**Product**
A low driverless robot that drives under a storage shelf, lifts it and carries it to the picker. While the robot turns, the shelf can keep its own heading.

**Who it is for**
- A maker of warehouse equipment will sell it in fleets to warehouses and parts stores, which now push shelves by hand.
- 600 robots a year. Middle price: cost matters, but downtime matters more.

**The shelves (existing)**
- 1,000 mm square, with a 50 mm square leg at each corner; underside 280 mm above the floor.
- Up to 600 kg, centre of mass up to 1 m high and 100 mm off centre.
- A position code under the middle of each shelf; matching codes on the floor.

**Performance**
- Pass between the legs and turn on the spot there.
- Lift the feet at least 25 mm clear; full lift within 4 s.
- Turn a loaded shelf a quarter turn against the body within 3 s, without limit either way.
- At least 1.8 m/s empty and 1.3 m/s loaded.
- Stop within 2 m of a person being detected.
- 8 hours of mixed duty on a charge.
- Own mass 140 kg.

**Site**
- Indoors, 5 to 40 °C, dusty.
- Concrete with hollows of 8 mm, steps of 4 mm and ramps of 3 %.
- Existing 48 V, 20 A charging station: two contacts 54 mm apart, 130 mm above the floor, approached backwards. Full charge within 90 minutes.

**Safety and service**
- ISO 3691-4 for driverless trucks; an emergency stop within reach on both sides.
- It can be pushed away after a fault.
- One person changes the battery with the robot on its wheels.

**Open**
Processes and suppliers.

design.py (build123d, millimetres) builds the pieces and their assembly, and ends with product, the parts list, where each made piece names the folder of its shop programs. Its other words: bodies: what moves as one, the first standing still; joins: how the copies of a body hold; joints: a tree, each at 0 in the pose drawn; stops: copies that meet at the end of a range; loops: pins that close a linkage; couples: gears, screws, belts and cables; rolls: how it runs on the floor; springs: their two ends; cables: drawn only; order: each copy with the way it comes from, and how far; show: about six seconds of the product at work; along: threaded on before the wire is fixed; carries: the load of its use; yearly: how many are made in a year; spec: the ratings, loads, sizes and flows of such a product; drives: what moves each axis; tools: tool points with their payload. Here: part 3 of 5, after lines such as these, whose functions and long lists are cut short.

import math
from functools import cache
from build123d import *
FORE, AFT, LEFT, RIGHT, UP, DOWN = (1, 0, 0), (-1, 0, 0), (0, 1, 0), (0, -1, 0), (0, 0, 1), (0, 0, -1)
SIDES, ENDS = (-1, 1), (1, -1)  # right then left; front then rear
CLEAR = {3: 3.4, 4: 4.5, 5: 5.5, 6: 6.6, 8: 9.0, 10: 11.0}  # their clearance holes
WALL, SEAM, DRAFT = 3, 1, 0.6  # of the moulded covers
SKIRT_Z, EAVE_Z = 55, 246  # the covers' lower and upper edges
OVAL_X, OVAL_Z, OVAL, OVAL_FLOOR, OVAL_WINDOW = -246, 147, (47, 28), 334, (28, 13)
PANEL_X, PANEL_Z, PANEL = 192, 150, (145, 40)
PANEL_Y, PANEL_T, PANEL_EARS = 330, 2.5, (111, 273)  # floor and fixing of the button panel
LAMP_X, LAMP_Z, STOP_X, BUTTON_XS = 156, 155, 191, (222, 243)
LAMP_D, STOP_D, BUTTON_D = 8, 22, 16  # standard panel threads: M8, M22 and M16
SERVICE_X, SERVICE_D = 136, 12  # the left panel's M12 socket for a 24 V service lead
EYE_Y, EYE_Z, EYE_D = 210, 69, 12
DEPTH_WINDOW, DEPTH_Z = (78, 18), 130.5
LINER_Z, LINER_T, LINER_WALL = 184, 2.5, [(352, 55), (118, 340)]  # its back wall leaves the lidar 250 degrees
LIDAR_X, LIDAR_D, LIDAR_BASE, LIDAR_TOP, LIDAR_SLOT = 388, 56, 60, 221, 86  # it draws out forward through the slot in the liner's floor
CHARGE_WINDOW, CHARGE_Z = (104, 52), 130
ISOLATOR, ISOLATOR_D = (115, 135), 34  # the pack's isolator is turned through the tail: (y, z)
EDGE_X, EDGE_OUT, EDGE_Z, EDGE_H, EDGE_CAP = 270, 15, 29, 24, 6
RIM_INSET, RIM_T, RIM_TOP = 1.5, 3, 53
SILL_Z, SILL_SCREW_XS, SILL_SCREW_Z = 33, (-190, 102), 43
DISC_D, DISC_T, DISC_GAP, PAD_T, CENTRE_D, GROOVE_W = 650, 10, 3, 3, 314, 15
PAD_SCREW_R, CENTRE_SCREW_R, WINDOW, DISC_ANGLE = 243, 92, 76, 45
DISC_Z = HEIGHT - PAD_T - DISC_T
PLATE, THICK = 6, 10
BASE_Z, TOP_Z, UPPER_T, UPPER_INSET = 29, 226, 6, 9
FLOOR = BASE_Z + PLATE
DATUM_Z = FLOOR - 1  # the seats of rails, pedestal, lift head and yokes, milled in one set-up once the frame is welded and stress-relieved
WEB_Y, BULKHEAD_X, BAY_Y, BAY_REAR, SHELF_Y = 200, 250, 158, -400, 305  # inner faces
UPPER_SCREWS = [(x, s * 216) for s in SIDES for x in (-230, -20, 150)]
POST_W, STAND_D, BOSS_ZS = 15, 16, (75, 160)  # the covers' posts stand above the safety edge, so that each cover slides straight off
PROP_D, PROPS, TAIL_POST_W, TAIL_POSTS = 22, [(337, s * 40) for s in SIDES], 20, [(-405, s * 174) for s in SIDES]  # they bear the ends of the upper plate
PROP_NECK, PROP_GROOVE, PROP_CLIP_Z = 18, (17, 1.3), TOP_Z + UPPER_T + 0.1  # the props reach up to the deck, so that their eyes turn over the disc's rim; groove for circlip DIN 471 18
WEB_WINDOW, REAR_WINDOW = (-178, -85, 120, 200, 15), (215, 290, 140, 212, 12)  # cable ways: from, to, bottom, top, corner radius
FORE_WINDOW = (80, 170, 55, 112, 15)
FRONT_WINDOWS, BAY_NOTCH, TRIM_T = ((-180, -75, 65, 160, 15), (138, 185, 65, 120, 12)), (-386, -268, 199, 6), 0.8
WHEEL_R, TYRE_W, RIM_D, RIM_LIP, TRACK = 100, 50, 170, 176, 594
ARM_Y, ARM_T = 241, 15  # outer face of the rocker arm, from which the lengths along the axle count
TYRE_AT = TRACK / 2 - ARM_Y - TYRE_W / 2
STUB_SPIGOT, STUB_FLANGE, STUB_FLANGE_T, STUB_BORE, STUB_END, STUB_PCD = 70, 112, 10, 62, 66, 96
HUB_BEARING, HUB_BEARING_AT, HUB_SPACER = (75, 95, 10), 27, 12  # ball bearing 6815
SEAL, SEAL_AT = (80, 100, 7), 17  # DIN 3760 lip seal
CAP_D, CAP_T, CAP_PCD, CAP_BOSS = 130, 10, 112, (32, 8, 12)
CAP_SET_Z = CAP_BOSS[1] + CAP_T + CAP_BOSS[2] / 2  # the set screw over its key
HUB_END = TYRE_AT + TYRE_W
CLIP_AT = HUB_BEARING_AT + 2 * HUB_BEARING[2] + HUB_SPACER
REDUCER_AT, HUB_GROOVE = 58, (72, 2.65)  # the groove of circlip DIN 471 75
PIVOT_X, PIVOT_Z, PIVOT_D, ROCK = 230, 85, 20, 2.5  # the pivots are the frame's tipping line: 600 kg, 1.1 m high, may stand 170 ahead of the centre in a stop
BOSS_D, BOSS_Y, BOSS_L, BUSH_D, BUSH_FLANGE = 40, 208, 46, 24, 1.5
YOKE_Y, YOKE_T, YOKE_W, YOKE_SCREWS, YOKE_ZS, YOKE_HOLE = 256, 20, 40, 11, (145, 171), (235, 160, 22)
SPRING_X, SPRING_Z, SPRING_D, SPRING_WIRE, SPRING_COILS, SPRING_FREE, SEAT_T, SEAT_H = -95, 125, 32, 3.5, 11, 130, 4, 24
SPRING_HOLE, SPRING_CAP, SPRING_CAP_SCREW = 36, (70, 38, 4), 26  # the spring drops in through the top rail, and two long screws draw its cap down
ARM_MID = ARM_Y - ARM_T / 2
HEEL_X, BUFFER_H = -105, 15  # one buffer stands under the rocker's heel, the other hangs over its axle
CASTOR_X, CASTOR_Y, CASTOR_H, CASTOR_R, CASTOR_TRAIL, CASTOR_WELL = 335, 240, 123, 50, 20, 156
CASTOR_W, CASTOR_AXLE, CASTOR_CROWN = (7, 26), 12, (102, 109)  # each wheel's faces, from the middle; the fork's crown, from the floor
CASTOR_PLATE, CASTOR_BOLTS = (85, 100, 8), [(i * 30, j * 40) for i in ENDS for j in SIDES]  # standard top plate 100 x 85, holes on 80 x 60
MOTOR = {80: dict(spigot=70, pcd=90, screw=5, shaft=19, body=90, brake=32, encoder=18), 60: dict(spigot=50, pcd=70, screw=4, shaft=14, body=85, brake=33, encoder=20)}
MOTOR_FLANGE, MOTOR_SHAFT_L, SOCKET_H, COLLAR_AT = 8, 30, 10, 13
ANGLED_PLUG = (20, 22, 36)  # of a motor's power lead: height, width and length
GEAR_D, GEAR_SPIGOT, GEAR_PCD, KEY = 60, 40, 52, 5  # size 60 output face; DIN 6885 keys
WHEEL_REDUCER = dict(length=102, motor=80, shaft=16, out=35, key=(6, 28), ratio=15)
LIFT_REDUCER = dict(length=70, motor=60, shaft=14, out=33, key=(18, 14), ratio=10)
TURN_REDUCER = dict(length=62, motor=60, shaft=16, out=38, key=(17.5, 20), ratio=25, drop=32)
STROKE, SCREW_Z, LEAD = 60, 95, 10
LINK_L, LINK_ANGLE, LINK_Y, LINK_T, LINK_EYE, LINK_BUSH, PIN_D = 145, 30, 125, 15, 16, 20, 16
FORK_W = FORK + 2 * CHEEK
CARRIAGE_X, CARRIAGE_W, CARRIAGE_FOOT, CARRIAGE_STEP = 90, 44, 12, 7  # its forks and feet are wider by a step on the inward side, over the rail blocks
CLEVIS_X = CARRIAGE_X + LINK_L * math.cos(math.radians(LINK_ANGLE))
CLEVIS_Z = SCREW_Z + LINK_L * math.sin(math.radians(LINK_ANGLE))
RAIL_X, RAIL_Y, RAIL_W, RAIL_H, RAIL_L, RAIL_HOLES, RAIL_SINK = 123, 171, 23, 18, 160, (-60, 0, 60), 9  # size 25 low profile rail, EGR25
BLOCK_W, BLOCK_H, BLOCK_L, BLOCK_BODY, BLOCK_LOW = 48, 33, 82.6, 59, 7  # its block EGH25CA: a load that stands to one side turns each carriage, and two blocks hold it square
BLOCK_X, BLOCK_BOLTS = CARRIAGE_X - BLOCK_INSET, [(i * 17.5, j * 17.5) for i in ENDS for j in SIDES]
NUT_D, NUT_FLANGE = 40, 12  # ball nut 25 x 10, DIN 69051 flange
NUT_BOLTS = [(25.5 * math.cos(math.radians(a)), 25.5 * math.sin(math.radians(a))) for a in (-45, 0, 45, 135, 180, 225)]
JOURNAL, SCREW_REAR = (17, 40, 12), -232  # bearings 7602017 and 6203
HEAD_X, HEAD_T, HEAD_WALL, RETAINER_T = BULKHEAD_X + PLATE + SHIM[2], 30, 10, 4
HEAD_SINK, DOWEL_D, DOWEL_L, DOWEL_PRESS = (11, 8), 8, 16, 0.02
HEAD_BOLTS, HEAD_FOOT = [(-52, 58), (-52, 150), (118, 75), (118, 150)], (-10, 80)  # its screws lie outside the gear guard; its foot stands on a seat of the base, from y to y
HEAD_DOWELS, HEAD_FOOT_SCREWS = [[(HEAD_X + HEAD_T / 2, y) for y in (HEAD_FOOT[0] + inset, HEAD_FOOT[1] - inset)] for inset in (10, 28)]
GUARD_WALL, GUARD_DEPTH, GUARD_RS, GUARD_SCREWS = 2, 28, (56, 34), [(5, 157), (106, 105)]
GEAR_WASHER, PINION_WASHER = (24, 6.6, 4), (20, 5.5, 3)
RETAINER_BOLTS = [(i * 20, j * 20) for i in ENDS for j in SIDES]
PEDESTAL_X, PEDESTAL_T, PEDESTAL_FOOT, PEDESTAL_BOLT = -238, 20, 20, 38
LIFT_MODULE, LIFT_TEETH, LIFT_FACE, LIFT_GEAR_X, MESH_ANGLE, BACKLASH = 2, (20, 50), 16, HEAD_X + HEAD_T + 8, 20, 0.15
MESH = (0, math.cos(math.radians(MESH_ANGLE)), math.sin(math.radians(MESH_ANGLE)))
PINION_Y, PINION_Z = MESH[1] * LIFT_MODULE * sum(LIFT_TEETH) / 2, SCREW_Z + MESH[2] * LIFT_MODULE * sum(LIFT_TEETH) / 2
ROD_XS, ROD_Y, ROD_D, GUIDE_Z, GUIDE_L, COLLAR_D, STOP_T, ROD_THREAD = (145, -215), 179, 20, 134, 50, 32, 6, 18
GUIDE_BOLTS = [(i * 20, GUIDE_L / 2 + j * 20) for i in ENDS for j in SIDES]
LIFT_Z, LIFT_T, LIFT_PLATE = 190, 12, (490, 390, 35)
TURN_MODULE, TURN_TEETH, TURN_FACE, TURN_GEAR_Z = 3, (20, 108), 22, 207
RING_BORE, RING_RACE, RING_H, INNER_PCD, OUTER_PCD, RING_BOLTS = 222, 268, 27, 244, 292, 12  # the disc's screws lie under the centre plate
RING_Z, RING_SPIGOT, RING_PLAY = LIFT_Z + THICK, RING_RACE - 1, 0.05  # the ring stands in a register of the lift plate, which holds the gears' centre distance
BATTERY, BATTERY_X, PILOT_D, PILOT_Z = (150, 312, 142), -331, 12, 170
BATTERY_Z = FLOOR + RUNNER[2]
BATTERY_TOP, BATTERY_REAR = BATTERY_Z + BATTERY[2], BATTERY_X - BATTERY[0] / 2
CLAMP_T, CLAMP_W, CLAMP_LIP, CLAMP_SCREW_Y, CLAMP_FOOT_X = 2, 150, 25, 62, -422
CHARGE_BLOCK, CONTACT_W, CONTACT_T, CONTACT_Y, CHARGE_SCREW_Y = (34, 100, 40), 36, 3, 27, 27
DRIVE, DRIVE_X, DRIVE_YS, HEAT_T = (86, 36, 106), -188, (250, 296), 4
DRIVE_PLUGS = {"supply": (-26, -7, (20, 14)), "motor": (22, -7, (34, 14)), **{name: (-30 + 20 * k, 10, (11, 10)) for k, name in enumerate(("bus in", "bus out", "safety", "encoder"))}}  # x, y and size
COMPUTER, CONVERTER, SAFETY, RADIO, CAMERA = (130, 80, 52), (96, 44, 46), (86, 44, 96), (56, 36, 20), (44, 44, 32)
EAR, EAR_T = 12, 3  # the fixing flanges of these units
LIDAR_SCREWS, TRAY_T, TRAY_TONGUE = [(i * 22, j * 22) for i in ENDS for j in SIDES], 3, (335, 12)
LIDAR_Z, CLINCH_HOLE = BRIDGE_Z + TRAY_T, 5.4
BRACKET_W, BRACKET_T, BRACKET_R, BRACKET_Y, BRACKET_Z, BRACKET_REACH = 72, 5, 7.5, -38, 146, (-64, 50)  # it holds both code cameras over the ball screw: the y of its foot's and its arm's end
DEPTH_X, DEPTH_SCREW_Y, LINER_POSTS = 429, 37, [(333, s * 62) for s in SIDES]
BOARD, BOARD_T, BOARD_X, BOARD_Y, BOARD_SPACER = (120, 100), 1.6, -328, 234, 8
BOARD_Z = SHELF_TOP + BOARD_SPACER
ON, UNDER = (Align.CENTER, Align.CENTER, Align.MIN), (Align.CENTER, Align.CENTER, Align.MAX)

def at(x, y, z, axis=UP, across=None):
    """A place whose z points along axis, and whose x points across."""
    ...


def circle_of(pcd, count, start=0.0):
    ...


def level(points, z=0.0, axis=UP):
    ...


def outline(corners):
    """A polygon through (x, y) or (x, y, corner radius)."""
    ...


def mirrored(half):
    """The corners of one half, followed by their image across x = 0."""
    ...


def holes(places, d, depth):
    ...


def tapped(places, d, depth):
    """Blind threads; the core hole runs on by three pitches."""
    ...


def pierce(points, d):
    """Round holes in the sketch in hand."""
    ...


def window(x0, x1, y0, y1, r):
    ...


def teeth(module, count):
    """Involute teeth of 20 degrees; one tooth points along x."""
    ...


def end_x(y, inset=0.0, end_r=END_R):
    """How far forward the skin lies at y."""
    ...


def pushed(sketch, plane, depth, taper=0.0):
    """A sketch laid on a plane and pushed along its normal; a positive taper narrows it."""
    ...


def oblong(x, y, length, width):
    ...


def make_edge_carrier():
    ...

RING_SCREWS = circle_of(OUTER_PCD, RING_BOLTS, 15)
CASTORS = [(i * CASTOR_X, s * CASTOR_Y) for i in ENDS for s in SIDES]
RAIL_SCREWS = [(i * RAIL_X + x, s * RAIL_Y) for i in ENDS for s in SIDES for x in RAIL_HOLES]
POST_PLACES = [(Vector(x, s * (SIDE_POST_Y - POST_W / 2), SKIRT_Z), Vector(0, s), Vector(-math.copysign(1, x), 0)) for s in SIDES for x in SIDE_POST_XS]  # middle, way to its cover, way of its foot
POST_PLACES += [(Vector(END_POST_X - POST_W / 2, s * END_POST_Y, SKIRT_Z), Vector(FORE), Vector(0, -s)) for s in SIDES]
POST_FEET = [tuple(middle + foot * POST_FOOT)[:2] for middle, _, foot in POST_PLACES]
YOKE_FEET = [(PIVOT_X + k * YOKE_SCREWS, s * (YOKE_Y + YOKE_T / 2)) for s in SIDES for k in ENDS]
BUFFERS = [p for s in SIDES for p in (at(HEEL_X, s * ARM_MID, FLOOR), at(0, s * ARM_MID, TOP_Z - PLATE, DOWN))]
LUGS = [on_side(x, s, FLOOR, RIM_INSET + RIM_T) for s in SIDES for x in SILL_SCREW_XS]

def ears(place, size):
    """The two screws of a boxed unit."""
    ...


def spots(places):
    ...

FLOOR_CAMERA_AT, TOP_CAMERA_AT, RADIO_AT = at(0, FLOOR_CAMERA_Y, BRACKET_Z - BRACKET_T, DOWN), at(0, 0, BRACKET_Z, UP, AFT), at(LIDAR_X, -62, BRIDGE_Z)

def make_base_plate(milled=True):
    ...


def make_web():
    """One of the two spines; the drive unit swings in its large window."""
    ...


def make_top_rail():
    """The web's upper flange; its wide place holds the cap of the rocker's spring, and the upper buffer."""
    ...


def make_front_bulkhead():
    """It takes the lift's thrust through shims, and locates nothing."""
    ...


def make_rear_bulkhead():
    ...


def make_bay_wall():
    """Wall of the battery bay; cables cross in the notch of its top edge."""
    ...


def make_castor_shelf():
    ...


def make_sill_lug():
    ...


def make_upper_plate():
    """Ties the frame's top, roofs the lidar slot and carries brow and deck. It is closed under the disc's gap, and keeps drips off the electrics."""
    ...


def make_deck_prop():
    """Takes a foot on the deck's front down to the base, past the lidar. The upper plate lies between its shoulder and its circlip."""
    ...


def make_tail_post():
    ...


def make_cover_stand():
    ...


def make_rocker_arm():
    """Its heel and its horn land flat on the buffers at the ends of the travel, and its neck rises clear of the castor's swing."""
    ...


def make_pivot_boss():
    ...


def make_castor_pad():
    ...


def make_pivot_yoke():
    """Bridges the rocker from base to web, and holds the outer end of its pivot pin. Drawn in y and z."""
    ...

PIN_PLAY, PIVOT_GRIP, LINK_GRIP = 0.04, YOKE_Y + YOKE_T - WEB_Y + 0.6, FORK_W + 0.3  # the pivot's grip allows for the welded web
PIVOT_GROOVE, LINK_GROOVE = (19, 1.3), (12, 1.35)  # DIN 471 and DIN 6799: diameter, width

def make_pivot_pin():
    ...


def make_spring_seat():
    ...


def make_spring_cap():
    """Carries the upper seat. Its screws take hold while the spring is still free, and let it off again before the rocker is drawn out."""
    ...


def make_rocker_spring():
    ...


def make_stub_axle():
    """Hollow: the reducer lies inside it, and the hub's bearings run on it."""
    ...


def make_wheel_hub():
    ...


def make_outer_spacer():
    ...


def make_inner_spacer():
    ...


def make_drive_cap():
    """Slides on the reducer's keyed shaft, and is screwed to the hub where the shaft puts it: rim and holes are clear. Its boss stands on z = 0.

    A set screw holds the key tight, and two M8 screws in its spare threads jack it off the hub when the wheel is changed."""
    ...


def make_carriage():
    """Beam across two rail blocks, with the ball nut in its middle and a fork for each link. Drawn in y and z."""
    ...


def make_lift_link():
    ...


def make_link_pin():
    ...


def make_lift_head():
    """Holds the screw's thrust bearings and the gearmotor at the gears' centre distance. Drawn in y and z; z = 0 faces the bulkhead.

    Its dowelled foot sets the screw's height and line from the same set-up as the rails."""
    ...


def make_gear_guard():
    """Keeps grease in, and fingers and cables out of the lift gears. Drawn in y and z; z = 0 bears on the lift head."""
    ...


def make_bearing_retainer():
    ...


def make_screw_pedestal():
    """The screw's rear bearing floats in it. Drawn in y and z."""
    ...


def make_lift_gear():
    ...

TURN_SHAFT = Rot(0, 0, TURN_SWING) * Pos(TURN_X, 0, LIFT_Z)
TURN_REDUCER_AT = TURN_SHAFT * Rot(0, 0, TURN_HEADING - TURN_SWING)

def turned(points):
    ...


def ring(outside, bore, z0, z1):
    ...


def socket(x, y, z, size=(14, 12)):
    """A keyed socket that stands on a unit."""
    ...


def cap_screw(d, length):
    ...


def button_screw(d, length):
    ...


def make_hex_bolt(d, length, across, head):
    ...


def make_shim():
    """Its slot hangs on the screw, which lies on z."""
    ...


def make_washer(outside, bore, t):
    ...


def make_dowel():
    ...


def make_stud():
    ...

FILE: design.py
@cache
def make_set_screw(d, length):
    with BuildPart() as part:
        add(turned([(0, -length), (0.76 * d, -length), (d, 0.12 * d - length), (d, 0), (0, 0)]))
        with BuildSketch():
            RegularPolygon(d / 4, 6, major_radius=False)
        extrude(amount=-d / 2, mode=Mode.SUBTRACT)
    return part.part


@cache
def make_circlip(groove, outside, t, gap, taper=0.0):
    """Its back is wider than its tips by twice the taper."""
    with BuildPart() as part:
        with BuildSketch():
            with Locations((-taper, 0)):
                Circle(outside / 2)
            Circle(groove / 2, mode=Mode.SUBTRACT)
            Rectangle(outside, gap, align=(Align.MIN, Align.CENTER), mode=Mode.SUBTRACT)
        extrude(amount=t)
    return part.part


@cache
def make_key(length):
    """DIN 6885 A, 5 x 5; it lies along z, and stands out along x from its seat."""
    return pushed(Rot(0, 0, 90) * oblong(length / 2, 0, length, KEY), Plane.YZ, KEY)


def key_seat(shaft, start, length):
    return Pos(shaft / 2 - 3, 0, start) * make_key(length)


@cache
def make_bearing_ring(bore, outside, width, outer):
    """The outer ring stands with its balls and shields."""
    race = bore + (outside - bore) * 0.32
    if not outer:
        return ring(race, bore, 0, width)
    land = outside - (outside - bore) * 0.32
    return turned([(race + 0.2, 0.4), (land, 0.4), (land, 0), (outside, 0), (outside, width), (land, width), (land, width - 0.4), (race + 0.2, width - 0.4)])


@cache
def make_lip_seal():
    shaft, outside, width = SEAL
    return turned([(outside, 0), (outside, width), (outside - 3, width), (outside - 3, 1.5), (shaft + 5, 1.5), (shaft + 4, width - 1), (shaft, width - 1), (shaft, width - 2.5), (shaft + 2, 0)])


@cache
def make_tyre():
    with BuildPart() as part:
        add(ring(2 * WHEEL_R, RIM_D + 0.1, 0, TYRE_W))
        fillet(part.edges().filter_by(GeomType.CIRCLE).group_by(SortBy.RADIUS)[-1], 4)
    return part.part


@cache
def make_pivot_bush():
    return turned([(PIVOT_D + 0.02, BUSH_FLANGE), (32, BUSH_FLANGE), (32, 0), (BUSH_D, 0), (BUSH_D, -18), (PIVOT_D + 0.02, -18)])


@cache
def make_link_bush():
    return ring(LINK_BUSH, PIN_D + 0.02, 0, LINK_T)


@cache
def make_buffer():
    return turned([(0, -PLATE), (6, -PLATE), (6, 0), (20, 0), (20, BUFFER_H - 2), (17, BUFFER_H), (0, BUFFER_H)])


def octagon(across, z0, z1):
    with BuildPart() as part:
        with BuildSketch(Plane.XY.offset(z0)):
            RegularPolygon(across / 2, 8, major_radius=False, rotation=22.5)
        extrude(amount=z1 - z0)
    return part.part


def square(across, z0, z1, r=6):
    with BuildPart() as part:
        with BuildSketch(Plane.XY.offset(z0)):
            RectangleRounded(across, across, r)
        extrude(amount=z1 - z0)
    return part.part


def motor_plugs(size):
    """Power, encoder and brake sockets, in the motor's own frame. They stand on its x side; a wheel's power plug is angled toward the flange, the others' away from it."""
    m, (height, _, length), way = MOTOR[size], ANGLED_PLUG, 1 if size == WHEEL_REDUCER["motor"] else -1
    return [at(size / 2 + height / 2, 0, -m["body"] + 3 + length / 2 + way * (length / 2 - SOCKET_H + 1), (0, 0, way)), at(size / 2 - 10, 0, -m["body"] - m["brake"] - m["encoder"] / 2, FORE), at(size / 2, 0, -m["body"] - m["brake"] / 2, FORE)]


@cache
def make_motor_stator(size):
    """Flange face on z = 0, shaft along z."""
    m, (height, width, length) = MOTOR[size], ANGLED_PLUG
    with BuildPart() as part:
        add([square(size, -MOTOR_FLANGE, 0), octagon(size, -m["body"], -MOTOR_FLANGE)])
        with Locations(motor_plugs(size)[0] * Pos(0, 0, SOCKET_H - 1)):
            Box(height, width, length, align=UNDER)
        Cylinder(m["spigot"] / 2, 3, align=ON)
        holes([Pos(0, 0, 3)], m["shaft"] + 0.1, m["body"] + 3)
        holes([Pos(0, 0, -16)], 0.55 * size + 1, m["body"] - 28)
        holes(level(circle_of(m["pcd"], 4, 45)), CLEAR[m["screw"]], MOTOR_FLANGE)
    return part.part


@cache
def make_motor_rotor(size):
    m = MOTOR[size]
    back, drum = -m["body"] - m["brake"] - 10, 0.55 * size
    return turned([(0, MOTOR_SHAFT_L), (m["shaft"], MOTOR_SHAFT_L), (m["shaft"], -16.5), (drum, -16.5), (drum, 12.5 - m["body"]), (m["shaft"], 12.5 - m["body"]), (m["shaft"], -m["body"]), (10, -m["body"]), (10, back), (0, back)])


@cache
def make_motor_brake(size):
    """A wheel's brake has a socket of its own."""
    m = MOTOR[size]
    with BuildPart() as part:
        add(octagon(size, -m["body"] - m["brake"], -m["body"]))
        if size == WHEEL_REDUCER["motor"]:
            add(motor_plugs(size)[2] * socket(0, 0, -1, (12, 10)))
        holes([Pos(0, 0, -m["body"])], 11, m["brake"])
    return part.part


@cache
def make_motor_encoder(size):
    m = MOTOR[size]
    face = -m["body"] - m["brake"]
    with BuildPart() as part:
        add([octagon(size - 20, face - m["encoder"], face), motor_plugs(size)[1] * socket(0, 0, -1, (12, 10))])
        holes([Pos(0, 0, face)], 11, 11)
    return part.part


def gear_face():
    tapped(level(circle_of(GEAR_PCD, 4, 45)), 5, 10)


def collar_screw(size):
    """The screw of a reducer's clamp hub, in the motor's frame."""
    return at(MOTOR[size]["shaft"] / 2 + 5, 4, COLLAR_AT, LEFT)


def reducer_case(r):
    """Output face on z = 0, motor face at -length."""
    m = MOTOR[r["motor"]]
    with BuildPart() as part:
        add([ring(GEAR_D, 0, 24 - r["length"], 0), square(r["motor"], -r["length"], 24 - r["length"]), ring(GEAR_SPIGOT, 0, 0, 3)])
        holes([Pos(0, 0, 3)], 22.1, 25)
        holes([Pos(0, 0, -18)], 46, r["length"] - 18)
        holes([at(0, 0, -r["length"], DOWN)], m["spigot"] + 0.05, 4)
        holes([Pos(0, 0, -r["length"]) * collar_screw(r["motor"]) * Pos(0, 0, 40)], 8, 40)
        gear_face()
        tapped(level(circle_of(m["pcd"], 4, 45), -r["length"], DOWN), m["screw"], 12)
    return part.part


def reducer_output(r, shoulder, carrier):
    """Planet carrier and output shaft."""
    with BuildPart() as part:
        add(turned([(0, r["out"]), (r["shaft"] - 1, r["out"]), (r["shaft"], r["out"] - 0.5), (r["shaft"], shoulder), (22, shoulder), (22, -18.5), (45, -18.5), (45, carrier), (0, carrier)]))
        add(key_seat(r["shaft"], *r["key"]), mode=Mode.SUBTRACT)
        tapped([Pos(0, 0, r["out"])], 5, 12)
    return part.part


def reducer_input(r, reach):
    """Clamp hub and sun gear, in the motor's frame."""
    bore = MOTOR[r["motor"]]["shaft"]
    screw = collar_screw(r["motor"])
    with BuildPart() as part:
        add(turned([(bore, 7), (bore + 23, 7), (bore + 23, 19), (bore + 8, 19), (bore + 8, MOTOR_SHAFT_L + 2), (14, MOTOR_SHAFT_L + 2), (14, reach), (0, reach), (0, MOTOR_SHAFT_L + 0.5), (bore, MOTOR_SHAFT_L + 0.5)]))
        Box(30, 1.5, MOTOR_SHAFT_L - 2, align=(Align.MIN, Align.CENTER, Align.MIN), mode=Mode.SUBTRACT)
        holes([screw * Pos(0, 0, 20)], 7.5, 20)
        holes([screw], CLEAR[4], 4)
        holes([screw], 4, 24)
    return part.part


@cache
def make_wheel_reducer():
    return reducer_case(WHEEL_REDUCER)


@cache
def make_wheel_carrier():
    return reducer_output(WHEEL_REDUCER, 4, -58)


@cache
def make_wheel_sun():
    return reducer_input(WHEEL_REDUCER, WHEEL_REDUCER["length"] - 58.5)


@cache
def make_lift_reducer():
    return reducer_case(LIFT_REDUCER)


@cache
def make_lift_carrier():
    return reducer_output(LIFT_REDUCER, LIFT_REDUCER["key"][0], -33)


@cache
def make_lift_sun():
    return reducer_input(LIFT_REDUCER, LIFT_REDUCER["length"] - 33.5)


TURN_MOTOR = at(GEAR_D / 2 + TURN_REDUCER["length"], 0, -TURN_REDUCER["drop"], AFT, RIGHT)  # in its reducer's frame


@cache
def make_turn_reducer():
    """Right-angle planetary reducer: output face on z = 0, motor along x."""
    r, m = TURN_REDUCER, MOTOR[60]
    with BuildPart() as part:
        add([square(GEAR_D, -r["drop"] - GEAR_D / 2, 0), ring(GEAR_SPIGOT, 0, 0, 3), TURN_MOTOR * square(60, 0, 24), TURN_MOTOR * ring(GEAR_D - 2, 0, 24, r["length"] + 6)])
        holes([Pos(0, 0, 3)], 22.1, 25)
        holes([Pos(0, 0, -18)], 46, 34)
        holes([TURN_MOTOR * Rot(180, 0, 0)], m["spigot"] + 0.05, 4)
        holes([TURN_MOTOR * Rot(180, 0, 0)], 30, r["length"] + 20)
        holes([TURN_MOTOR * Rot(180, 0, 0)], 40, 21)
        holes([TURN_MOTOR * collar_screw(60) * Pos(0, 0, 40)], 8, 40)
        gear_face()
        tapped([TURN_MOTOR * p for p in level(circle_of(m["pcd"], 4, 45), 0, DOWN)], m["screw"], 12)
    return part.part


@cache
def make_turn_carrier():
    return reducer_output(TURN_REDUCER, TURN_GEAR_Z - LIFT_Z, -46)


@cache
def make_turn_sun():
    return reducer_input(TURN_REDUCER, TURN_REDUCER["length"] + GEAR_D / 2 - 23)


@cache
def make_slewing_inner():
    with BuildPart() as part:
        add([ring(RING_SPIGOT, RING_BORE, 0, RING_H), ring(RING_RACE + 8, RING_RACE - 2, 14, 22)])
        holes(level(circle_of(INNER_PCD, RING_BOLTS, 15), RING_H), CLEAR[8], RING_H)
        holes(level(circle_of(INNER_PCD, RING_BOLTS, 15), RING_H), 14, 8.5)
    return part.part


RING_RISE = DISC_Z - RING_Z - RING_H


@cache
def make_slewing_outer():
    with BuildPart() as part:
        extrude(teeth(TURN_MODULE, TURN_TEETH[1]), amount=RING_H, dir=UP)
        add([ring(RING_RACE, 0, 0, RING_H), ring(RING_RACE + 8.1, 0, 13.95 - RING_RISE, 22.05 - RING_RISE)], mode=Mode.SUBTRACT)
        holes(level(RING_SCREWS, RING_H), 8, RING_H)
    return part.part


SCREW_END, SCREW_KEY = LIFT_GEAR_X + LIFT_FACE - 1, (LIFT_GEAR_X - 12, 25)


@cache
def make_ball_screw():
    """Right-hand thread in front, left-hand behind, with machined ends. Its maker times the threads: both nuts stand as drawn within 0.05 of the front shoulder."""
    d, clip = JOURNAL[0], SCREW_REAR - JOURNAL[2]
    half = [(21, 30), (25, 33), (25, 214), (21, 217)]
    rear = [(0, clip - 4), (d - 1, clip - 4), (d, clip - 3.5), (d, clip - 1.1), (16.2, clip - 1.1), (16.2, clip), (d, clip), (d, SCREW_REAR), (21, SCREW_REAR)]
    with BuildPart() as part:
        add(turned([*rear, *[(a, -z) for a, z in half[::-1]], *half, (21, HEAD_X), (d, HEAD_X), (d, SCREW_END - 0.5), (d - 1, SCREW_END), (0, SCREW_END)]))
        add(key_seat(d, *SCREW_KEY), mode=Mode.SUBTRACT)
        tapped([Pos(0, 0, SCREW_END)], 6, 14)
    return part.part


@cache
def make_ball_nut():
    """The flange bears at z = 0."""
    with BuildPart() as part:
        add(turned([(25.1, -58), (NUT_D - 1, -58), (NUT_D, -57.5), (NUT_D, 0), (62, 0), (62, NUT_FLANGE), (25.1, NUT_FLANGE)]))
        Box(70, 48, 200, mode=Mode.INTERSECT)
        holes(level(NUT_BOLTS, NUT_FLANGE), CLEAR[6], NUT_FLANGE)
    return part.part


def rail_section(play=0.0):
    side, waist = RAIL_W / 2 + play, RAIL_W / 2 - 3 + play
    return Plane.YZ * outline(mirrored([(side, -play), (side, 5 + play), (waist, 8), (waist, 11), (side, 14 - play), (side, RAIL_H + play)]))


@cache
def make_profile_rail():
    with BuildPart() as part:
        extrude(rail_section(), amount=RAIL_L / 2, both=True)
        holes([Pos(x, 0, RAIL_H) for x in RAIL_HOLES], 7, RAIL_H)
        holes([Pos(x, 0, RAIL_H) for x in RAIL_HOLES], 11, RAIL_SINK)
    return part.part


@cache
def make_rail_block():
    with BuildPart() as part:
        with Locations((0, 0, BLOCK_H)):
            Box(BLOCK_BODY, BLOCK_W, BLOCK_H - BLOCK_LOW, align=UNDER)
        with Locations((0, 0, BLOCK_H - 1)):
            Box(BLOCK_L, BLOCK_W - 1, BLOCK_H - BLOCK_LOW - 1, align=UNDER)
        extrude(rail_section(0.03), amount=BLOCK_L / 2, both=True, mode=Mode.SUBTRACT)
        tapped(level(BLOCK_BOLTS, BLOCK_H), 6, 9)
    return part.part


GUIDE_FOOT = WEB_Y - ROD_Y


@cache
def make_guide_block():
    """Plain bush that rocks half a degree in its housing, of the SC20 pattern; its foot faces y."""
    with BuildPart() as part:
        with BuildSketch():
            add(outline(mirrored([(27, GUIDE_FOOT), (27, -14), (16, -14), (12, -20)])))
            Circle(ROD_D / 2 + 0.02, mode=Mode.SUBTRACT)
        extrude(amount=GUIDE_L)
        tapped([at(x, GUIDE_FOOT, z, LEFT) for x, z in GUIDE_BOLTS], 6, 12)
    return part.part


@cache
def make_castor_plate():
    """Its origin lies on the floor under the swivel's axis."""
    with BuildPart() as part:
        with BuildSketch(Plane.XY.offset(CASTOR_H)):
            RectangleRounded(*CASTOR_PLATE[:2], 10)
            pierce(CASTOR_BOLTS, CLEAR[8])
        extrude(amount=-CASTOR_PLATE[2])
        add([ring(56, 0, CASTOR_CROWN[1], CASTOR_H - CASTOR_PLATE[2]), ring(16, 0, CASTOR_CROWN[0] + 1, CASTOR_CROWN[1])])
    return part.part


@cache
def make_castor_fork():
    with BuildPart() as part:
        low, high = CASTOR_CROWN
        add(ring(58, 16.1, low, high - 0.05))
        extrude(Plane.XZ * outline([(22, low), (-26, low), (-CASTOR_TRAIL - 14, CASTOR_R - 14, 10), (-CASTOR_TRAIL + 11, CASTOR_R - 14, 10)]), amount=CASTOR_W[0] - 1, both=True)
        half = [(CASTOR_AXLE, CASTOR_W[1] - 3), (CASTOR_AXLE + 6, CASTOR_W[1] - 3), (CASTOR_AXLE + 6, CASTOR_W[1]), (0, CASTOR_W[1])]
        add(at(-CASTOR_TRAIL, 0, CASTOR_R, LEFT) * turned([*half, *[(d, -z) for d, z in half[::-1]]]))
    return part.part

@cache
def make_castor_wheels():
    """One of the pair; each rolls on the axle by itself."""
    (inner, outer), d, bore = CASTOR_W, 2 * CASTOR_R, CASTOR_AXLE + 0.1
    return turned([(bore, inner - 0.8), (30, inner - 0.8), (30, inner), (d - 4, inner), (d, inner + 2), (d, outer - 2), (d - 4, outer), (bore + 8, outer), (bore + 8, outer - 3.2), (bore, outer - 3.2)])


def plugs(size, count):
    """Where a boxed unit's sockets stand on its top, in as many rows as they need."""
    rows = math.ceil(14 * count / size[0])
    return [((k - (count // rows - 1) / 2) * size[0] * rows / count, (row - (rows - 1) / 2) * size[1] / rows, size[2]) for row in range(rows) for k in range(count // rows)]


@cache
def make_unit(size, count, fins=0, plug_size=(11, 10)):
    """A boxed unit with two fixing flanges, sockets on its top and cooling fins on its sides."""
    length, width, height = size
    with BuildPart() as part:
        with BuildSketch():
            RectangleRounded(length + 2 * EAR, min(width, 36), 3)
            pierce([(k * (length + EAR) / 2, 0) for k in ENDS], CLEAR[4])
        extrude(amount=EAR_T)
        with BuildSketch():
            RectangleRounded(length, width, 3)
            for k in range(fins):
                with Locations(*[((k - (fins - 1) / 2) * length / (fins + 1), s * width / 2) for s in SIDES]):
                    Rectangle(length / (fins + 1) / 2, min(8, width - 37) if width > 40 else 8, mode=Mode.SUBTRACT)
        extrude(amount=height)
        for plug in plugs(size, count):
            add(socket(*plug, plug_size))
    return part.part


@cache
def make_servo_drive():
    with BuildPart() as part:
        add([make_unit(DRIVE, 0, 9), *[socket(x, y, DRIVE[2], size) for x, y, size in DRIVE_PLUGS.values()]])
    return part.part


@cache
def make_code_camera():
    """Its lens and ring light look along z; its socket stands on its y side."""
    face = Pos(0, 0, CAMERA[2])
    with BuildPart() as part:
        add([make_unit(CAMERA, 0), face * turned([(0, -1), (30, -1), (30, 3), (26, 3), (26, 1), (12, 1), (12, 3), (0, 3)]), at(0, CAMERA[1] / 2, 18, LEFT) * socket(0, 0, -1, (12, 10))])
    return part.part


@cache
def make_radio():
    with BuildPart() as part:
        add([make_unit(RADIO, 0), at(0, -RADIO[1] / 2, RADIO[2] / 2, RIGHT) * socket(0, 0, -1, (12, 10))])
    return part.part


BATTERY_PLUGS = [at(-BATTERY[0] / 2 - 15, s * 128, z - BATTERY_Z, (0, s, 0)) for s, z in ((-1, 185), (1, 185), (-1, 135))]  # power, data and on/off, angled on the rear face


@cache
def make_battery():
    length, width, height = BATTERY
    with BuildPart() as part:
        Box(length, width, height, align=ON)
        chamfer(part.edges(), 3)
        for plug, (across, long) in zip(BATTERY_PLUGS, ((28, 48), (14, 28), (10, 28))):
            with Locations(plug * Pos(3, 0)):
                Box(28, across, long, align=UNDER)
        with Locations(at(-length / 2, ISOLATOR[0], ISOLATOR[1] - BATTERY_Z, AFT)):
            Cylinder(ISOLATOR_D / 2, 24, align=ON)
            Box(8, ISOLATOR_D - 2, 36, align=ON)
        add(at(length / 2, 0, PILOT_Z - BATTERY_Z, FORE) * turned([(0, 0), (PILOT_D, 0), (PILOT_D, PLATE - 2), (PILOT_D - 4, PLATE), (0, PLATE)]))
        with Locations(*[(-length / 2, s * 115, 35) for s in SIDES]):  # grips
            Box(24, 60, 24, mode=Mode.SUBTRACT)
    return part.part


LIDAR_PLUGS = [at(-LIDAR_BASE / 2, s * 16, 15, AFT) for s in SIDES]


@cache
def make_lidar():
    base, top = LINER_Z - 1 - LIDAR_Z, LIDAR_TOP - LIDAR_Z
    with BuildPart() as part:
        head = turned([(0, base), (LIDAR_D, base), (LIDAR_D, base + 9), (LIDAR_D - 8, top - 5), (LIDAR_D - 6, top - 5), (LIDAR_D - 6, top), (0, top)])
        add([square(LIDAR_BASE, 0, base), head, *[p * socket(0, 0, -1) for p in LIDAR_PLUGS]])
        tapped(level(LIDAR_SCREWS, 0, DOWN), 3, 7)
    return part.part


@cache
def make_depth_camera():
    with BuildPart() as part:
        with BuildSketch(Plane.YZ.offset(-12.5)):
            RectangleRounded(90, 25, 5)
        extrude(amount=25)
        holes([at(12.5, y, 0, FORE) for y in (-28, -8, 12, 28)], 9, 0.6)
        tapped([Pos(0, s * DEPTH_SCREW_Y, 12.5) for s in SIDES], 3, 7)
        add(at(-12.5, 0, -4, AFT) * socket(0, 0, -1, (12, 8)))
    return part.part


@cache
def make_eye_sensor():
    return turned([(0, 0), (EYE_D - 1, 0), (EYE_D - 0.2, -0.5), (EYE_D - 0.2, -12), (EYE_D + 3, -12), (EYE_D + 3, -16), (0, -16)])


@cache
def make_side_sensor():
    with BuildPart() as part:
        add([pushed(oblong(0, 0, OVAL_WINDOW[0] - 0.4, OVAL_WINDOW[1] - 0.4), Plane.XY, WALL + 1), pushed(oblong(0, 0, 38, 20), Plane.XY, -8)])
        holes([Pos(k * 6, 0, WALL + 1) for k in ENDS], 6, 0.6)
    return part.part


@cache
def make_limit_switch():
    with BuildPart() as part:
        Box(30, 18, 10, align=ON)
        holes([Pos(x, 0, 7) for x in (-2, 8)], CLEAR[3], 7)
        holes([Pos(x, 0, 10) for x in (-2, 8)], 6.2, 3)
    return part.part


@cache
def make_home_switch():
    """Its tip lies at z = 0."""
    return turned([(0, 0), (8, 0), (8, -52), (0, -52)])


@cache
def make_nut(bore, across, t):
    with BuildPart() as part:
        with BuildSketch():
            RegularPolygon(across / 2, 6, major_radius=False, rotation=30)
            Circle(bore / 2, mode=Mode.SUBTRACT)
        extrude(amount=t)
    return part.part


@cache
def make_cable_clip(bore, reach):
    """Its foot lies on z = 0, and the cable runs along x at reach above it."""
    with BuildPart() as part:
        Box(20, 7, 1, align=ON)
        Box(5, 4, reach, align=ON)
        with Locations(at(0, 0, reach, FORE)):
            Cylinder(bore / 2 + 1, 5)
            Cylinder(bore / 2, 14, mode=Mode.SUBTRACT)
    return part.part


@cache
def make_edge_trim(x0, x1, y0, y1, r):
    """Lines a window in a plate that lies from z = 0 to its thickness; the lip is on top."""
    with BuildPart() as part:
        for z, height, grow in ((0, PLATE, -0.05), (PLATE, TRIM_T, 3)):
            with BuildSketch(Plane.XY.offset(z)):
                with Locations(((x0 + x1) / 2, (y0 + y1) / 2)):
                    RectangleRounded(x1 - x0 + 2 * grow, y1 - y0 + 2 * grow, r + grow)
                window(x0 + TRIM_T, x1 - TRIM_T, y0 + TRIM_T, y1 - TRIM_T, r - TRIM_T)
            extrude(amount=height)
    return part.part


@cache
def make_bay_trim():
    """Straight, on the edge of a plate that lies about y = 0."""
    x0, x1, _, r = BAY_NOTCH
    with BuildPart() as part:
        Box(x1 - x0 - 2 * r, PLATE + 2 * TRIM_T + 0.1, 3 + TRIM_T, align=UNDER)
        with Locations((0, 0, -TRIM_T)):
            Box(x1 - x0, PLATE + 0.1, 3, align=UNDER, mode=Mode.SUBTRACT)
    return part.part


@cache
def make_board_spacer():
    with BuildPart() as part:
        add([make_nut(3, 5.5, BOARD_SPACER), ring(3, 0, -6, BOARD_SPACER - 6)])
    return part.part


@cache
def make_stop_body():
    """The panel's face is z = 0."""
    return turned([(0, -38), (STOP_D, -38), (STOP_D, 0), (32, 0), (32, 2), (26, 7), (12.1, 7), (12.1, -8), (0, -8)])


@cache
def make_stop_head():
    with BuildPart() as part:
        revolve(Plane.XZ * outline([(0, -4), (6, -4), (6, 11), (15, 11), (15, 18, 4), (0, 19.5)]), Axis.Z)
    return part.part


@cache
def make_push_button():
    return turned([(0, -28), (BUTTON_D, -28), (BUTTON_D, 0), (18, 0), (18, 1.5), (16, 3), (13, 3), (13, 2), (12, 2), (12, 3), (0, 3)])


@cache
def make_lamp():
    return turned([(0, -18), (LAMP_D, -18), (LAMP_D, 0), (12, 0), (12, 2), (9, 4), (5, 5.5), (0, 6)])


@cache
def make_service_socket():
    """With its screw cap on."""
    return turned([(0, -16), (SERVICE_D, -16), (SERVICE_D, 0), (17, 0), (17, 3), (15, 3), (15, 10), (14, 11), (0, 11)])


# ---------------------------------------------------------------- places; pairs stand right then left, fours front then rear


def upright(side, y, t, x=0.0, z=0.0, across=FORE):
    """For a piece drawn in x and z, whose inner face lies at y on that side."""
    return at(x, side * y + t * (side > 0), z, RIGHT, across)


def crosswise(x, end=1):
    """For a piece drawn in y and z that runs forward (1) or rearward (-1) from x."""
    return at(x, 0, 0, (end, 0, 0), (0, end, 0))


def flipped(side, z, t):
    """For a flat piece drawn for the left side."""
    return at(0, 0, z) if side > 0 else at(0, 0, z + t, DOWN)


def on(places, *local):
    return [p * q for p in places for q in local]


def along(z):
    return Pos(0, 0, z)


def outward(side, x, y, z):
    return at(x, side * y, z, (0, side, 0))


def motor_screws(size):
    return level(circle_of(MOTOR[size]["pcd"], 4, 45), -MOTOR_FLANGE, DOWN)


def face_screws(z):
    return level(circle_of(GEAR_PCD, 4, 45), z)


def keyed(r):
    return Pos(r["shaft"] / 2 - 3, 0, r["key"][0])


AXLES = [at(0, s * ARM_Y, WHEEL_R, (0, s, 0), UP) for s in SIDES]
WHEEL_REDUCERS = on(AXLES, along(REDUCER_AT))
WHEEL_MOTORS = on(WHEEL_REDUCERS, along(-WHEEL_REDUCER["length"]))
HUB_BEARINGS = on(AXLES, along(HUB_BEARING_AT), along(CLIP_AT - HUB_BEARING[2]))
PIVOT_PINS = [outward(s, PIVOT_X, YOKE_Y + YOKE_T, PIVOT_Z) for s in SIDES]
PIVOT_BUSHES = [p for s in SIDES for p in (outward(s, PIVOT_X, BOSS_Y + BOSS_L, PIVOT_Z), at(PIVOT_X, s * BOSS_Y, PIVOT_Z, (0, -s, 0)))]
SPRING_FEET = level([(SPRING_X, s * ARM_MID) for s in SIDES], SPRING_Z)
SPRING_HEADS = level([(SPRING_X, s * ARM_MID) for s in SIDES], TOP_Z, DOWN)
SPRING_CAPS = level(spots(SPRING_HEADS), TOP_Z)
RAILS = level([(i * RAIL_X, s * RAIL_Y) for i in ENDS for s in SIDES], DATUM_Z)
BLOCKS = level([(i * BLOCK_X, s * RAIL_Y) for i in ENDS for s in SIDES], DATUM_Z)
NUTS = [at(i * (CARRIAGE_X - CARRIAGE_W / 2), 0, SCREW_Z, (-i, 0, 0)) for i in ENDS]
LINKS = [upright(s, LINK_Y - LINK_T / 2, LINK_T, i * CARRIAGE_X, SCREW_Z, (i * (CLEVIS_X - CARRIAGE_X), 0, CLEVIS_Z - SCREW_Z)) for i in ENDS for s in SIDES]
LINK_PINS = [outward(s, i * CARRIAGE_X, LINK_Y + FORK_W / 2, SCREW_Z) for i in ENDS for s in SIDES]
LINK_PINS += [at(i * CLEVIS_X, s * (LINK_Y - FORK_W / 2), CLEVIS_Z, (0, -s, 0), (i, 0, 0)) for i in ENDS for s in SIDES]
SCREW_AT = at(0, 0, SCREW_Z, FORE, MESH)
THRUST_BEARINGS = on([SCREW_AT], along(HEAD_X), along(HEAD_X + JOURNAL[2]))
LIFT_REDUCER_AT = at(HEAD_X + HEAD_T - HEAD_WALL, PINION_Y, PINION_Z, FORE, UP)
LIFT_SHAFT = at(HEAD_X + HEAD_T - HEAD_WALL, PINION_Y, PINION_Z, FORE, MESH) * Rot(0, 0, 180 + 180 / LIFT_TEETH[0])
LIFT_MOTOR = LIFT_REDUCER_AT * along(-LIFT_REDUCER["length"])
SMALL_MOTORS = [LIFT_MOTOR, TURN_REDUCER_AT * TURN_MOTOR]
COLLAR_SCREWS = on(WHEEL_MOTORS, collar_screw(80)) + on(SMALL_MOTORS, collar_screw(60))
PINION_ENDS = [LIFT_SHAFT * along(LIFT_REDUCER["key"][0] + LIFT_FACE), TURN_SHAFT * along(TURN_GEAR_Z - LIFT_Z + TURN_FACE)]
DISC_AT = at(0, 0, DISC_Z) * Rot(0, 0, DISC_ANGLE)
DISC_TOP = DISC_AT * along(DISC_T)
BOARDS = level([(BOARD_X, s * BOARD_Y) for s in SIDES], BOARD_Z)
CHARGE_AT = (BATTERY_REAR - CLAMP_T, CHARGE_Z + CHARGE_BLOCK[2] / 2)
CONTACTS = level([(CHARGE_AT[0], s * CONTACT_Y) for s in SIDES], CHARGE_AT[1])
POSTS = [at(*middle, tuple(foot.cross(Vector(UP))), foot) * along(-POST_W / 2) for middle, _, foot in POST_PLACES]
COVER_BOSSES = [at(*(middle + out * POST_W / 2 + (0, 0, z - SKIRT_Z)), tuple(-out)) for middle, out, _ in POST_PLACES for z in BOSS_ZS]
PANEL_BOSSES = [at(x, s * PANEL_Y, PANEL_Z, (0, -s, 0)) for s in SIDES for x in PANEL_EARS]
STOPS = [outward(s, STOP_X, PANEL_Y, PANEL_Z) for s in SIDES]
LAMPS, SERVICE_AT = [outward(s, LAMP_X, PANEL_Y, LAMP_Z) for s in SIDES], outward(1, SERVICE_X, PANEL_Y, PANEL_Z)
BUTTONS = [outward(s, x, PANEL_Y, PANEL_Z) for s in SIDES for x in BUTTON_XS]
EYES = [at(end_x(EYE_Y), s * EYE_Y, EYE_Z, FORE) for s in SIDES]
SIDE_SENSORS = [outward(s, OVAL_X, OVAL_FLOOR - WALL, OVAL_Z) for s in SIDES]
HALF_TURN, LIDAR_AT, DEPTH_AT = Rot(0, 0, 180), at(LIDAR_X, 0, LIDAR_Z), at(DEPTH_X, 0, DEPTH_Z)
TRAY_AT = at(LIDAR_X, 0, LIDAR_Z, DOWN)
EDGE_FLIP = Pos(0, 0, 2 * EDGE_Z + EDGE_H) * Rot(180, 0, 0)
SILL_SCREWS = on(LUGS, Pos(0, SILL_SCREW_Z - FLOOR, RIM_T))
BATTERY_AT, RADIO_SCREWS = at(BATTERY_X, 0, BATTERY_Z), ears(RADIO_AT, RADIO)
WEB_TRIMS, FORE_TRIMS = [[at(0, -WEB_Y - PLATE, 0, LEFT, AFT) * Pos(-way[0] - way[1], 0), at(0, WEB_Y + PLATE, 0, RIGHT)] for way in (WEB_WINDOW, FORE_WINDOW)]
REAR_TRIMS = [crosswise(-BULKHEAD_X, -1) * Pos(y, 0) for y in (0, -REAR_WINDOW[0] - REAR_WINDOW[1])]

# Cable clips along webs and base, under the upper plate, and under the lift plate
SMALL_CLIPS = [outward(s, x, WEB_Y + PLATE, z) for s in SIDES for z in (198, 206, 214) for x in (-40, 70)] + level([(-170, 210), (165, 210), (-140, 216), (135, 216)], FLOOR)
LARGE_CLIPS = [at(x, y, TOP_Z, DOWN, LEFT) for x, ys in ((-348, (-110, 70)), (-362, (30, 140))) for y in ys] + level([(-210, -325), (30, -325)], TOP_Z, DOWN)
CAMERA_LANES = [BRACKET_Y + s * (BRACKET_T / 2 + 4) for s in SIDES]  # the cameras' leads come down either face of their bracket, and lie on the base under the carriage
CAMERA_CLIPS = [at(0, BRACKET_Y + s * BRACKET_T / 2, 85, (0, s, 0), UP) for s in SIDES] + level([(x, y) for y in CAMERA_LANES for x in (80, 135, 190)], FLOOR)
LONG_HANGER = at(-108, -134, LIFT_Z, DOWN, LEFT)

if __name__ == "__main__":
    assembly = Compound(children=[
        Pos(0, 0, BASE_Z) * make_base_plate(),  # Base plate-1
        *[upright(s, WEB_Y, PLATE) * make_web() for s in SIDES],  # Web
        *[flipped(s, TOP_Z - PLATE, PLATE) * make_top_rail() for s in SIDES],  # Top rail
        crosswise(BULKHEAD_X) * make_front_bulkhead(),  # Front bulkhead-1
        crosswise(-BULKHEAD_X - PLATE) * make_rear_bulkhead(),  # Rear bulkhead-1
        *[upright(s, BAY_Y, PLATE) * make_bay_wall() for s in SIDES],  # Bay wall
        *[flipped(s, CASTOR_H, THICK) * make_castor_shelf() for s in SIDES],  # Castor shelf
        *[p * along(-PLATE) * make_sill_lug() for p in LUGS],  # Sill lug
        *[p * make_edge_carrier() for p in (Location(), HALF_TURN)],  # Edge carrier
        *[p * make_cover_stand() for p in level(POST_FEET, FLOOR)],  # Cover stand
        *[p * make_tail_post() for p in level(TAIL_POSTS, FLOOR)],  # Tail post
        *[p * make_deck_prop() for p in level(PROPS, FLOOR)],  # Deck prop
        *[p * button_screw(8, 20) for p in level(PROPS, BASE_Z, DOWN)],  # Prop screw
        Pos(0, 0, TOP_Z) * make_upper_plate(),  # Upper plate-1
        *[p * button_screw(5, 12) for p in level(UPPER_SCREWS, TOP_Z + UPPER_T)],  # Upper plate screw
        *[p * button_screw(10, 20) for p in level(TAIL_POSTS, TOP_Z + UPPER_T)],  # Lifting point screw
        *[p * make_circlip(PROP_GROOVE[0], 20.8, 1.2, 3, 0.5) for p in level(PROPS, PROP_CLIP_Z)],  # Prop circlip

        *[upright(s, ARM_Y - ARM_T, ARM_T) * make_rocker_arm() for s in SIDES],  # Rocker arm
        *[outward(s, PIVOT_X, BOSS_Y, PIVOT_Z) * make_pivot_boss() for s in SIDES],  # Pivot boss
        *[p * make_castor_pad() for p in level(CASTORS[:2], CASTOR_H)],  # Castor pad
        *[p * make_pivot_bush() for p in PIVOT_BUSHES],  # Pivot bush
        *[crosswise(PIVOT_X - s * YOKE_W / 2, s) * make_pivot_yoke() for s in SIDES],  # Pivot yoke
        *[at(PIVOT_X, s * WEB_Y, z, (0, -s, 0)) * cap_screw(6, 16) for s in SIDES for z in YOKE_ZS],  # Yoke screw
        *[p * button_screw(8, 20) for p in level(YOKE_FEET, BASE_Z, DOWN)],  # Yoke foot screw
        *[p * make_pivot_pin() for p in PIVOT_PINS],  # Pivot pin
        *[p * along(-PIVOT_GRIP - 1.25) * make_circlip(PIVOT_GROOVE[0], 23.2, 1.2, 3, 0.5) for p in PIVOT_PINS],  # Pivot circlip
        *[at(PIVOT_X + PIVOT_D / 2 + 9.98, s * (YOKE_Y + YOKE_T / 2), PIVOT_Z, FORE) * make_set_screw(5, 10) for s in SIDES],  # Pivot set screw
        *[p * make_spring_seat() for p in SPRING_FEET + SPRING_HEADS],  # Spring seat
        *[p * along(15) * make_stud() for p in SPRING_FEET],  # Seat stud
        *[p * make_spring_cap() for p in SPRING_CAPS],  # Spring cap
        *[p * along(SPRING_CAP[2]) * button_screw(6, 20) for p in SPRING_CAPS],  # Seat screw
        *[p * make_hex_bolt(6, 50, 10, 4) for p in on(SPRING_CAPS, *[Pos(i * SPRING_CAP_SCREW, 0, SPRING_CAP[2]) for i in ENDS])],  # Spring cap screw
        *[p * along(SEAT_T) * make_rocker_spring() for p in SPRING_FEET],  # Rocker spring
        *[p * make_buffer() for p in BUFFERS],  # Rocker buffer
        *[p * make_castor_plate() for p in level(CASTORS)],  # Castor plate
        *[p * make_castor_fork() for p in level(CASTORS)],  # Castor fork
        *[at(x - CASTOR_TRAIL, y, CASTOR_R, way) * make_castor_wheels() for x, y in CASTORS for way in (RIGHT, LEFT)],  # Castor wheels
        *[p * cap_screw(8, 18) for p in on(level(CASTORS), *level(CASTOR_BOLTS, CASTOR_H - CASTOR_PLATE[2], DOWN))],  # Castor screw

        *[p * make_stub_axle() for p in AXLES],  # Stub axle
        *[p * cap_screw(6, 22) for p in on(AXLES, *level(circle_of(STUB_PCD, 6), STUB_FLANGE_T))],  # Stub screw
        *[p * make_wheel_hub() for p in AXLES],  # Wheel hub
        *[p * along(TYRE_AT) * make_tyre() for p in AXLES],  # Tyre
        *[p * along(SEAL_AT) * make_lip_seal() for p in AXLES],  # Hub seal
        *[p * make_bearing_ring(*HUB_BEARING, False) for p in HUB_BEARINGS],  # Hub bearing inner ring
        *[p * make_bearing_ring(*HUB_BEARING, True) for p in HUB_BEARINGS],  # Hub bearing outer ring
        *[p * along(HUB_BEARING_AT + HUB_BEARING[2]) * make_inner_spacer() for p in AXLES],  # Inner spacer
        *[p * along(HUB_BEARING[2]) * make_outer_spacer() for p in HUB_BEARINGS],  # Outer spacer
        *[p * along(CLIP_AT) * make_circlip(HUB_GROOVE[0], 83, 2.5, 6, 1.5) for p in AXLES],  # Hub circlip
        *[p * along(HUB_END - CAP_T - CAP_BOSS[1]) * make_drive_cap() for p in AXLES],  # Drive cap
        *[p * button_screw(6, 20) for p in on(AXLES, *level(circle_of(CAP_PCD, 6, 30), HUB_END))],  # Drive cap screw
        *[p * make_set_screw(5, 6) for p in on(AXLES, at(CAP_BOSS[0] / 2, 0, HUB_END - CAP_T - CAP_BOSS[1] + CAP_SET_Z, FORE))],  # Drive cap set screw
        *[p * make_wheel_reducer() for p in WHEEL_REDUCERS],  # Wheel reducer
        *[p * make_wheel_carrier() for p in WHEEL_REDUCERS],  # Wheel reducer output
        *[p * make_wheel_sun() for p in WHEEL_MOTORS],  # Wheel reducer input
        *[p * keyed(WHEEL_REDUCER) * make_key(WHEEL_REDUCER["key"][1]) for p in WHEEL_REDUCERS],  # Wheel key
        *[p * button_screw(5, 16) for p in on(WHEEL_REDUCERS, *face_screws(STUB_END - REDUCER_AT))],  # Wheel reducer screw
        *[p * make_motor_stator(80) for p in WHEEL_MOTORS],  # Wheel motor stator
        *[p * make_motor_rotor(80) for p in WHEEL_MOTORS],  # Wheel motor rotor
        *[p * make_motor_brake(80) for p in WHEEL_MOTORS],  # Wheel motor brake
        *[p * make_motor_encoder(80) for p in WHEEL_MOTORS],  # Wheel motor encoder
        *[p * cap_screw(5, 18) for p in on(WHEEL_MOTORS, *motor_screws(80))],  # Wheel motor screw

        *[p * make_profile_rail() for p in RAILS],  # Profile rail
        *[p * cap_screw(6, 16) for p in level(RAIL_SCREWS, DATUM_Z + RAIL_H - RAIL_SINK)],  # Rail screw
        *[p * make_rail_block() for p in BLOCKS],  # Rail block
        *[crosswise(i * (CARRIAGE_X + CARRIAGE_W / 2), -i) * make_carriage() for i in ENDS],  # Carriage
        *[p * cap_screw(6, 20) for p in on(BLOCKS, *level(BLOCK_BOLTS, BLOCK_H + CARRIAGE_FOOT))],  # Block screw
        SCREW_AT * make_ball_screw(),  # Ball screw-1
        *[p * make_ball_nut() for p in NUTS],  # Ball nut
        *[p * cap_screw(6, 25) for p in on(NUTS, *level(NUT_BOLTS, NUT_FLANGE))],  # Nut screw
        *[p * make_lift_link() for p in LINKS],  # Lift link
        *[p * make_link_bush() for p in on(LINKS, Pos(0, 0), Pos(LINK_L, 0))],  # Link bush
        *[p * make_link_pin() for p in LINK_PINS],  # Link pin
        *[p * along(-LINK_GRIP - 1.33) * make_circlip(LINK_GROOVE[0], 23, 1.3, 10) for p in LINK_PINS],  # Link clip
        crosswise(PEDESTAL_X - PEDESTAL_T / 2) * make_screw_pedestal(),  # Screw pedestal-1
        *[at(PEDESTAL_X, s * PEDESTAL_BOLT, DATUM_Z + PEDESTAL_FOOT) * cap_screw(5, 25) for s in SIDES],  # Pedestal screw
        SCREW_AT * along(SCREW_REAR - JOURNAL[2]) * make_bearing_ring(*JOURNAL, False),  # Rear bearing inner ring-1
        SCREW_AT * along(SCREW_REAR - JOURNAL[2]) * make_bearing_ring(*JOURNAL, True),  # Rear bearing outer ring-1
        SCREW_AT * along(SCREW_REAR - JOURNAL[2] - 1) * make_circlip(16.2, 20, 1, 3, 0.4),  # Screw circlip-1
        crosswise(HEAD_X) * make_lift_head(),  # Lift head-1
        *[p * make_dowel() for p in level(HEAD_DOWELS, BASE_Z)],  # Lift head dowel
        *[p * button_screw(8, 20) for p in level(HEAD_FOOT_SCREWS, BASE_Z, DOWN)],  # Lift head foot screw
        *[at(BULKHEAD_X + PLATE, y, z, FORE) * make_shim() for y, z in HEAD_BOLTS],  # Lift head shim
        *[at(HEAD_X + HEAD_T - HEAD_SINK[1], y, z, FORE) * cap_screw(6, 30) for y, z in HEAD_BOLTS],  # Lift head screw
        crosswise(HEAD_X + HEAD_T) * make_gear_guard(),  # Gear guard-1
        *[at(HEAD_X + HEAD_T + GUARD_WALL, y, z, FORE) * cap_screw(4, 10) for y, z in GUARD_SCREWS],  # Gear guard screw
        *[p * make_bearing_ring(*JOURNAL, False) for p in THRUST_BEARINGS],  # Thrust bearing inner ring
        *[p * make_bearing_ring(*JOURNAL, True) for p in THRUST_BEARINGS],  # Thrust bearing outer ring

        at(HEAD_X - RETAINER_T, 0, SCREW_Z, FORE) * make_bearing_retainer(),  # Bearing retainer-1
        *[at(HEAD_X - RETAINER_T, y, SCREW_Z + z, AFT) * cap_screw(4, 12) for y, z in RETAINER_BOLTS],  # Retainer screw
        SCREW_AT * along(LIFT_GEAR_X) * make_lift_gear(),  # Lift gear-1
        SCREW_AT * Pos(JOURNAL[0] / 2 - 3, 0, SCREW_KEY[0]) * make_key(SCREW_KEY[1]),  # Lift gear key-1
        SCREW_AT * along(LIFT_GEAR_X + LIFT_FACE) * make_washer(*GEAR_WASHER),  # Lift gear washer-1
        SCREW_AT * along(LIFT_GEAR_X + LIFT_FACE + GEAR_WASHER[2]) * cap_screw(6, 16),  # Lift gear screw-1
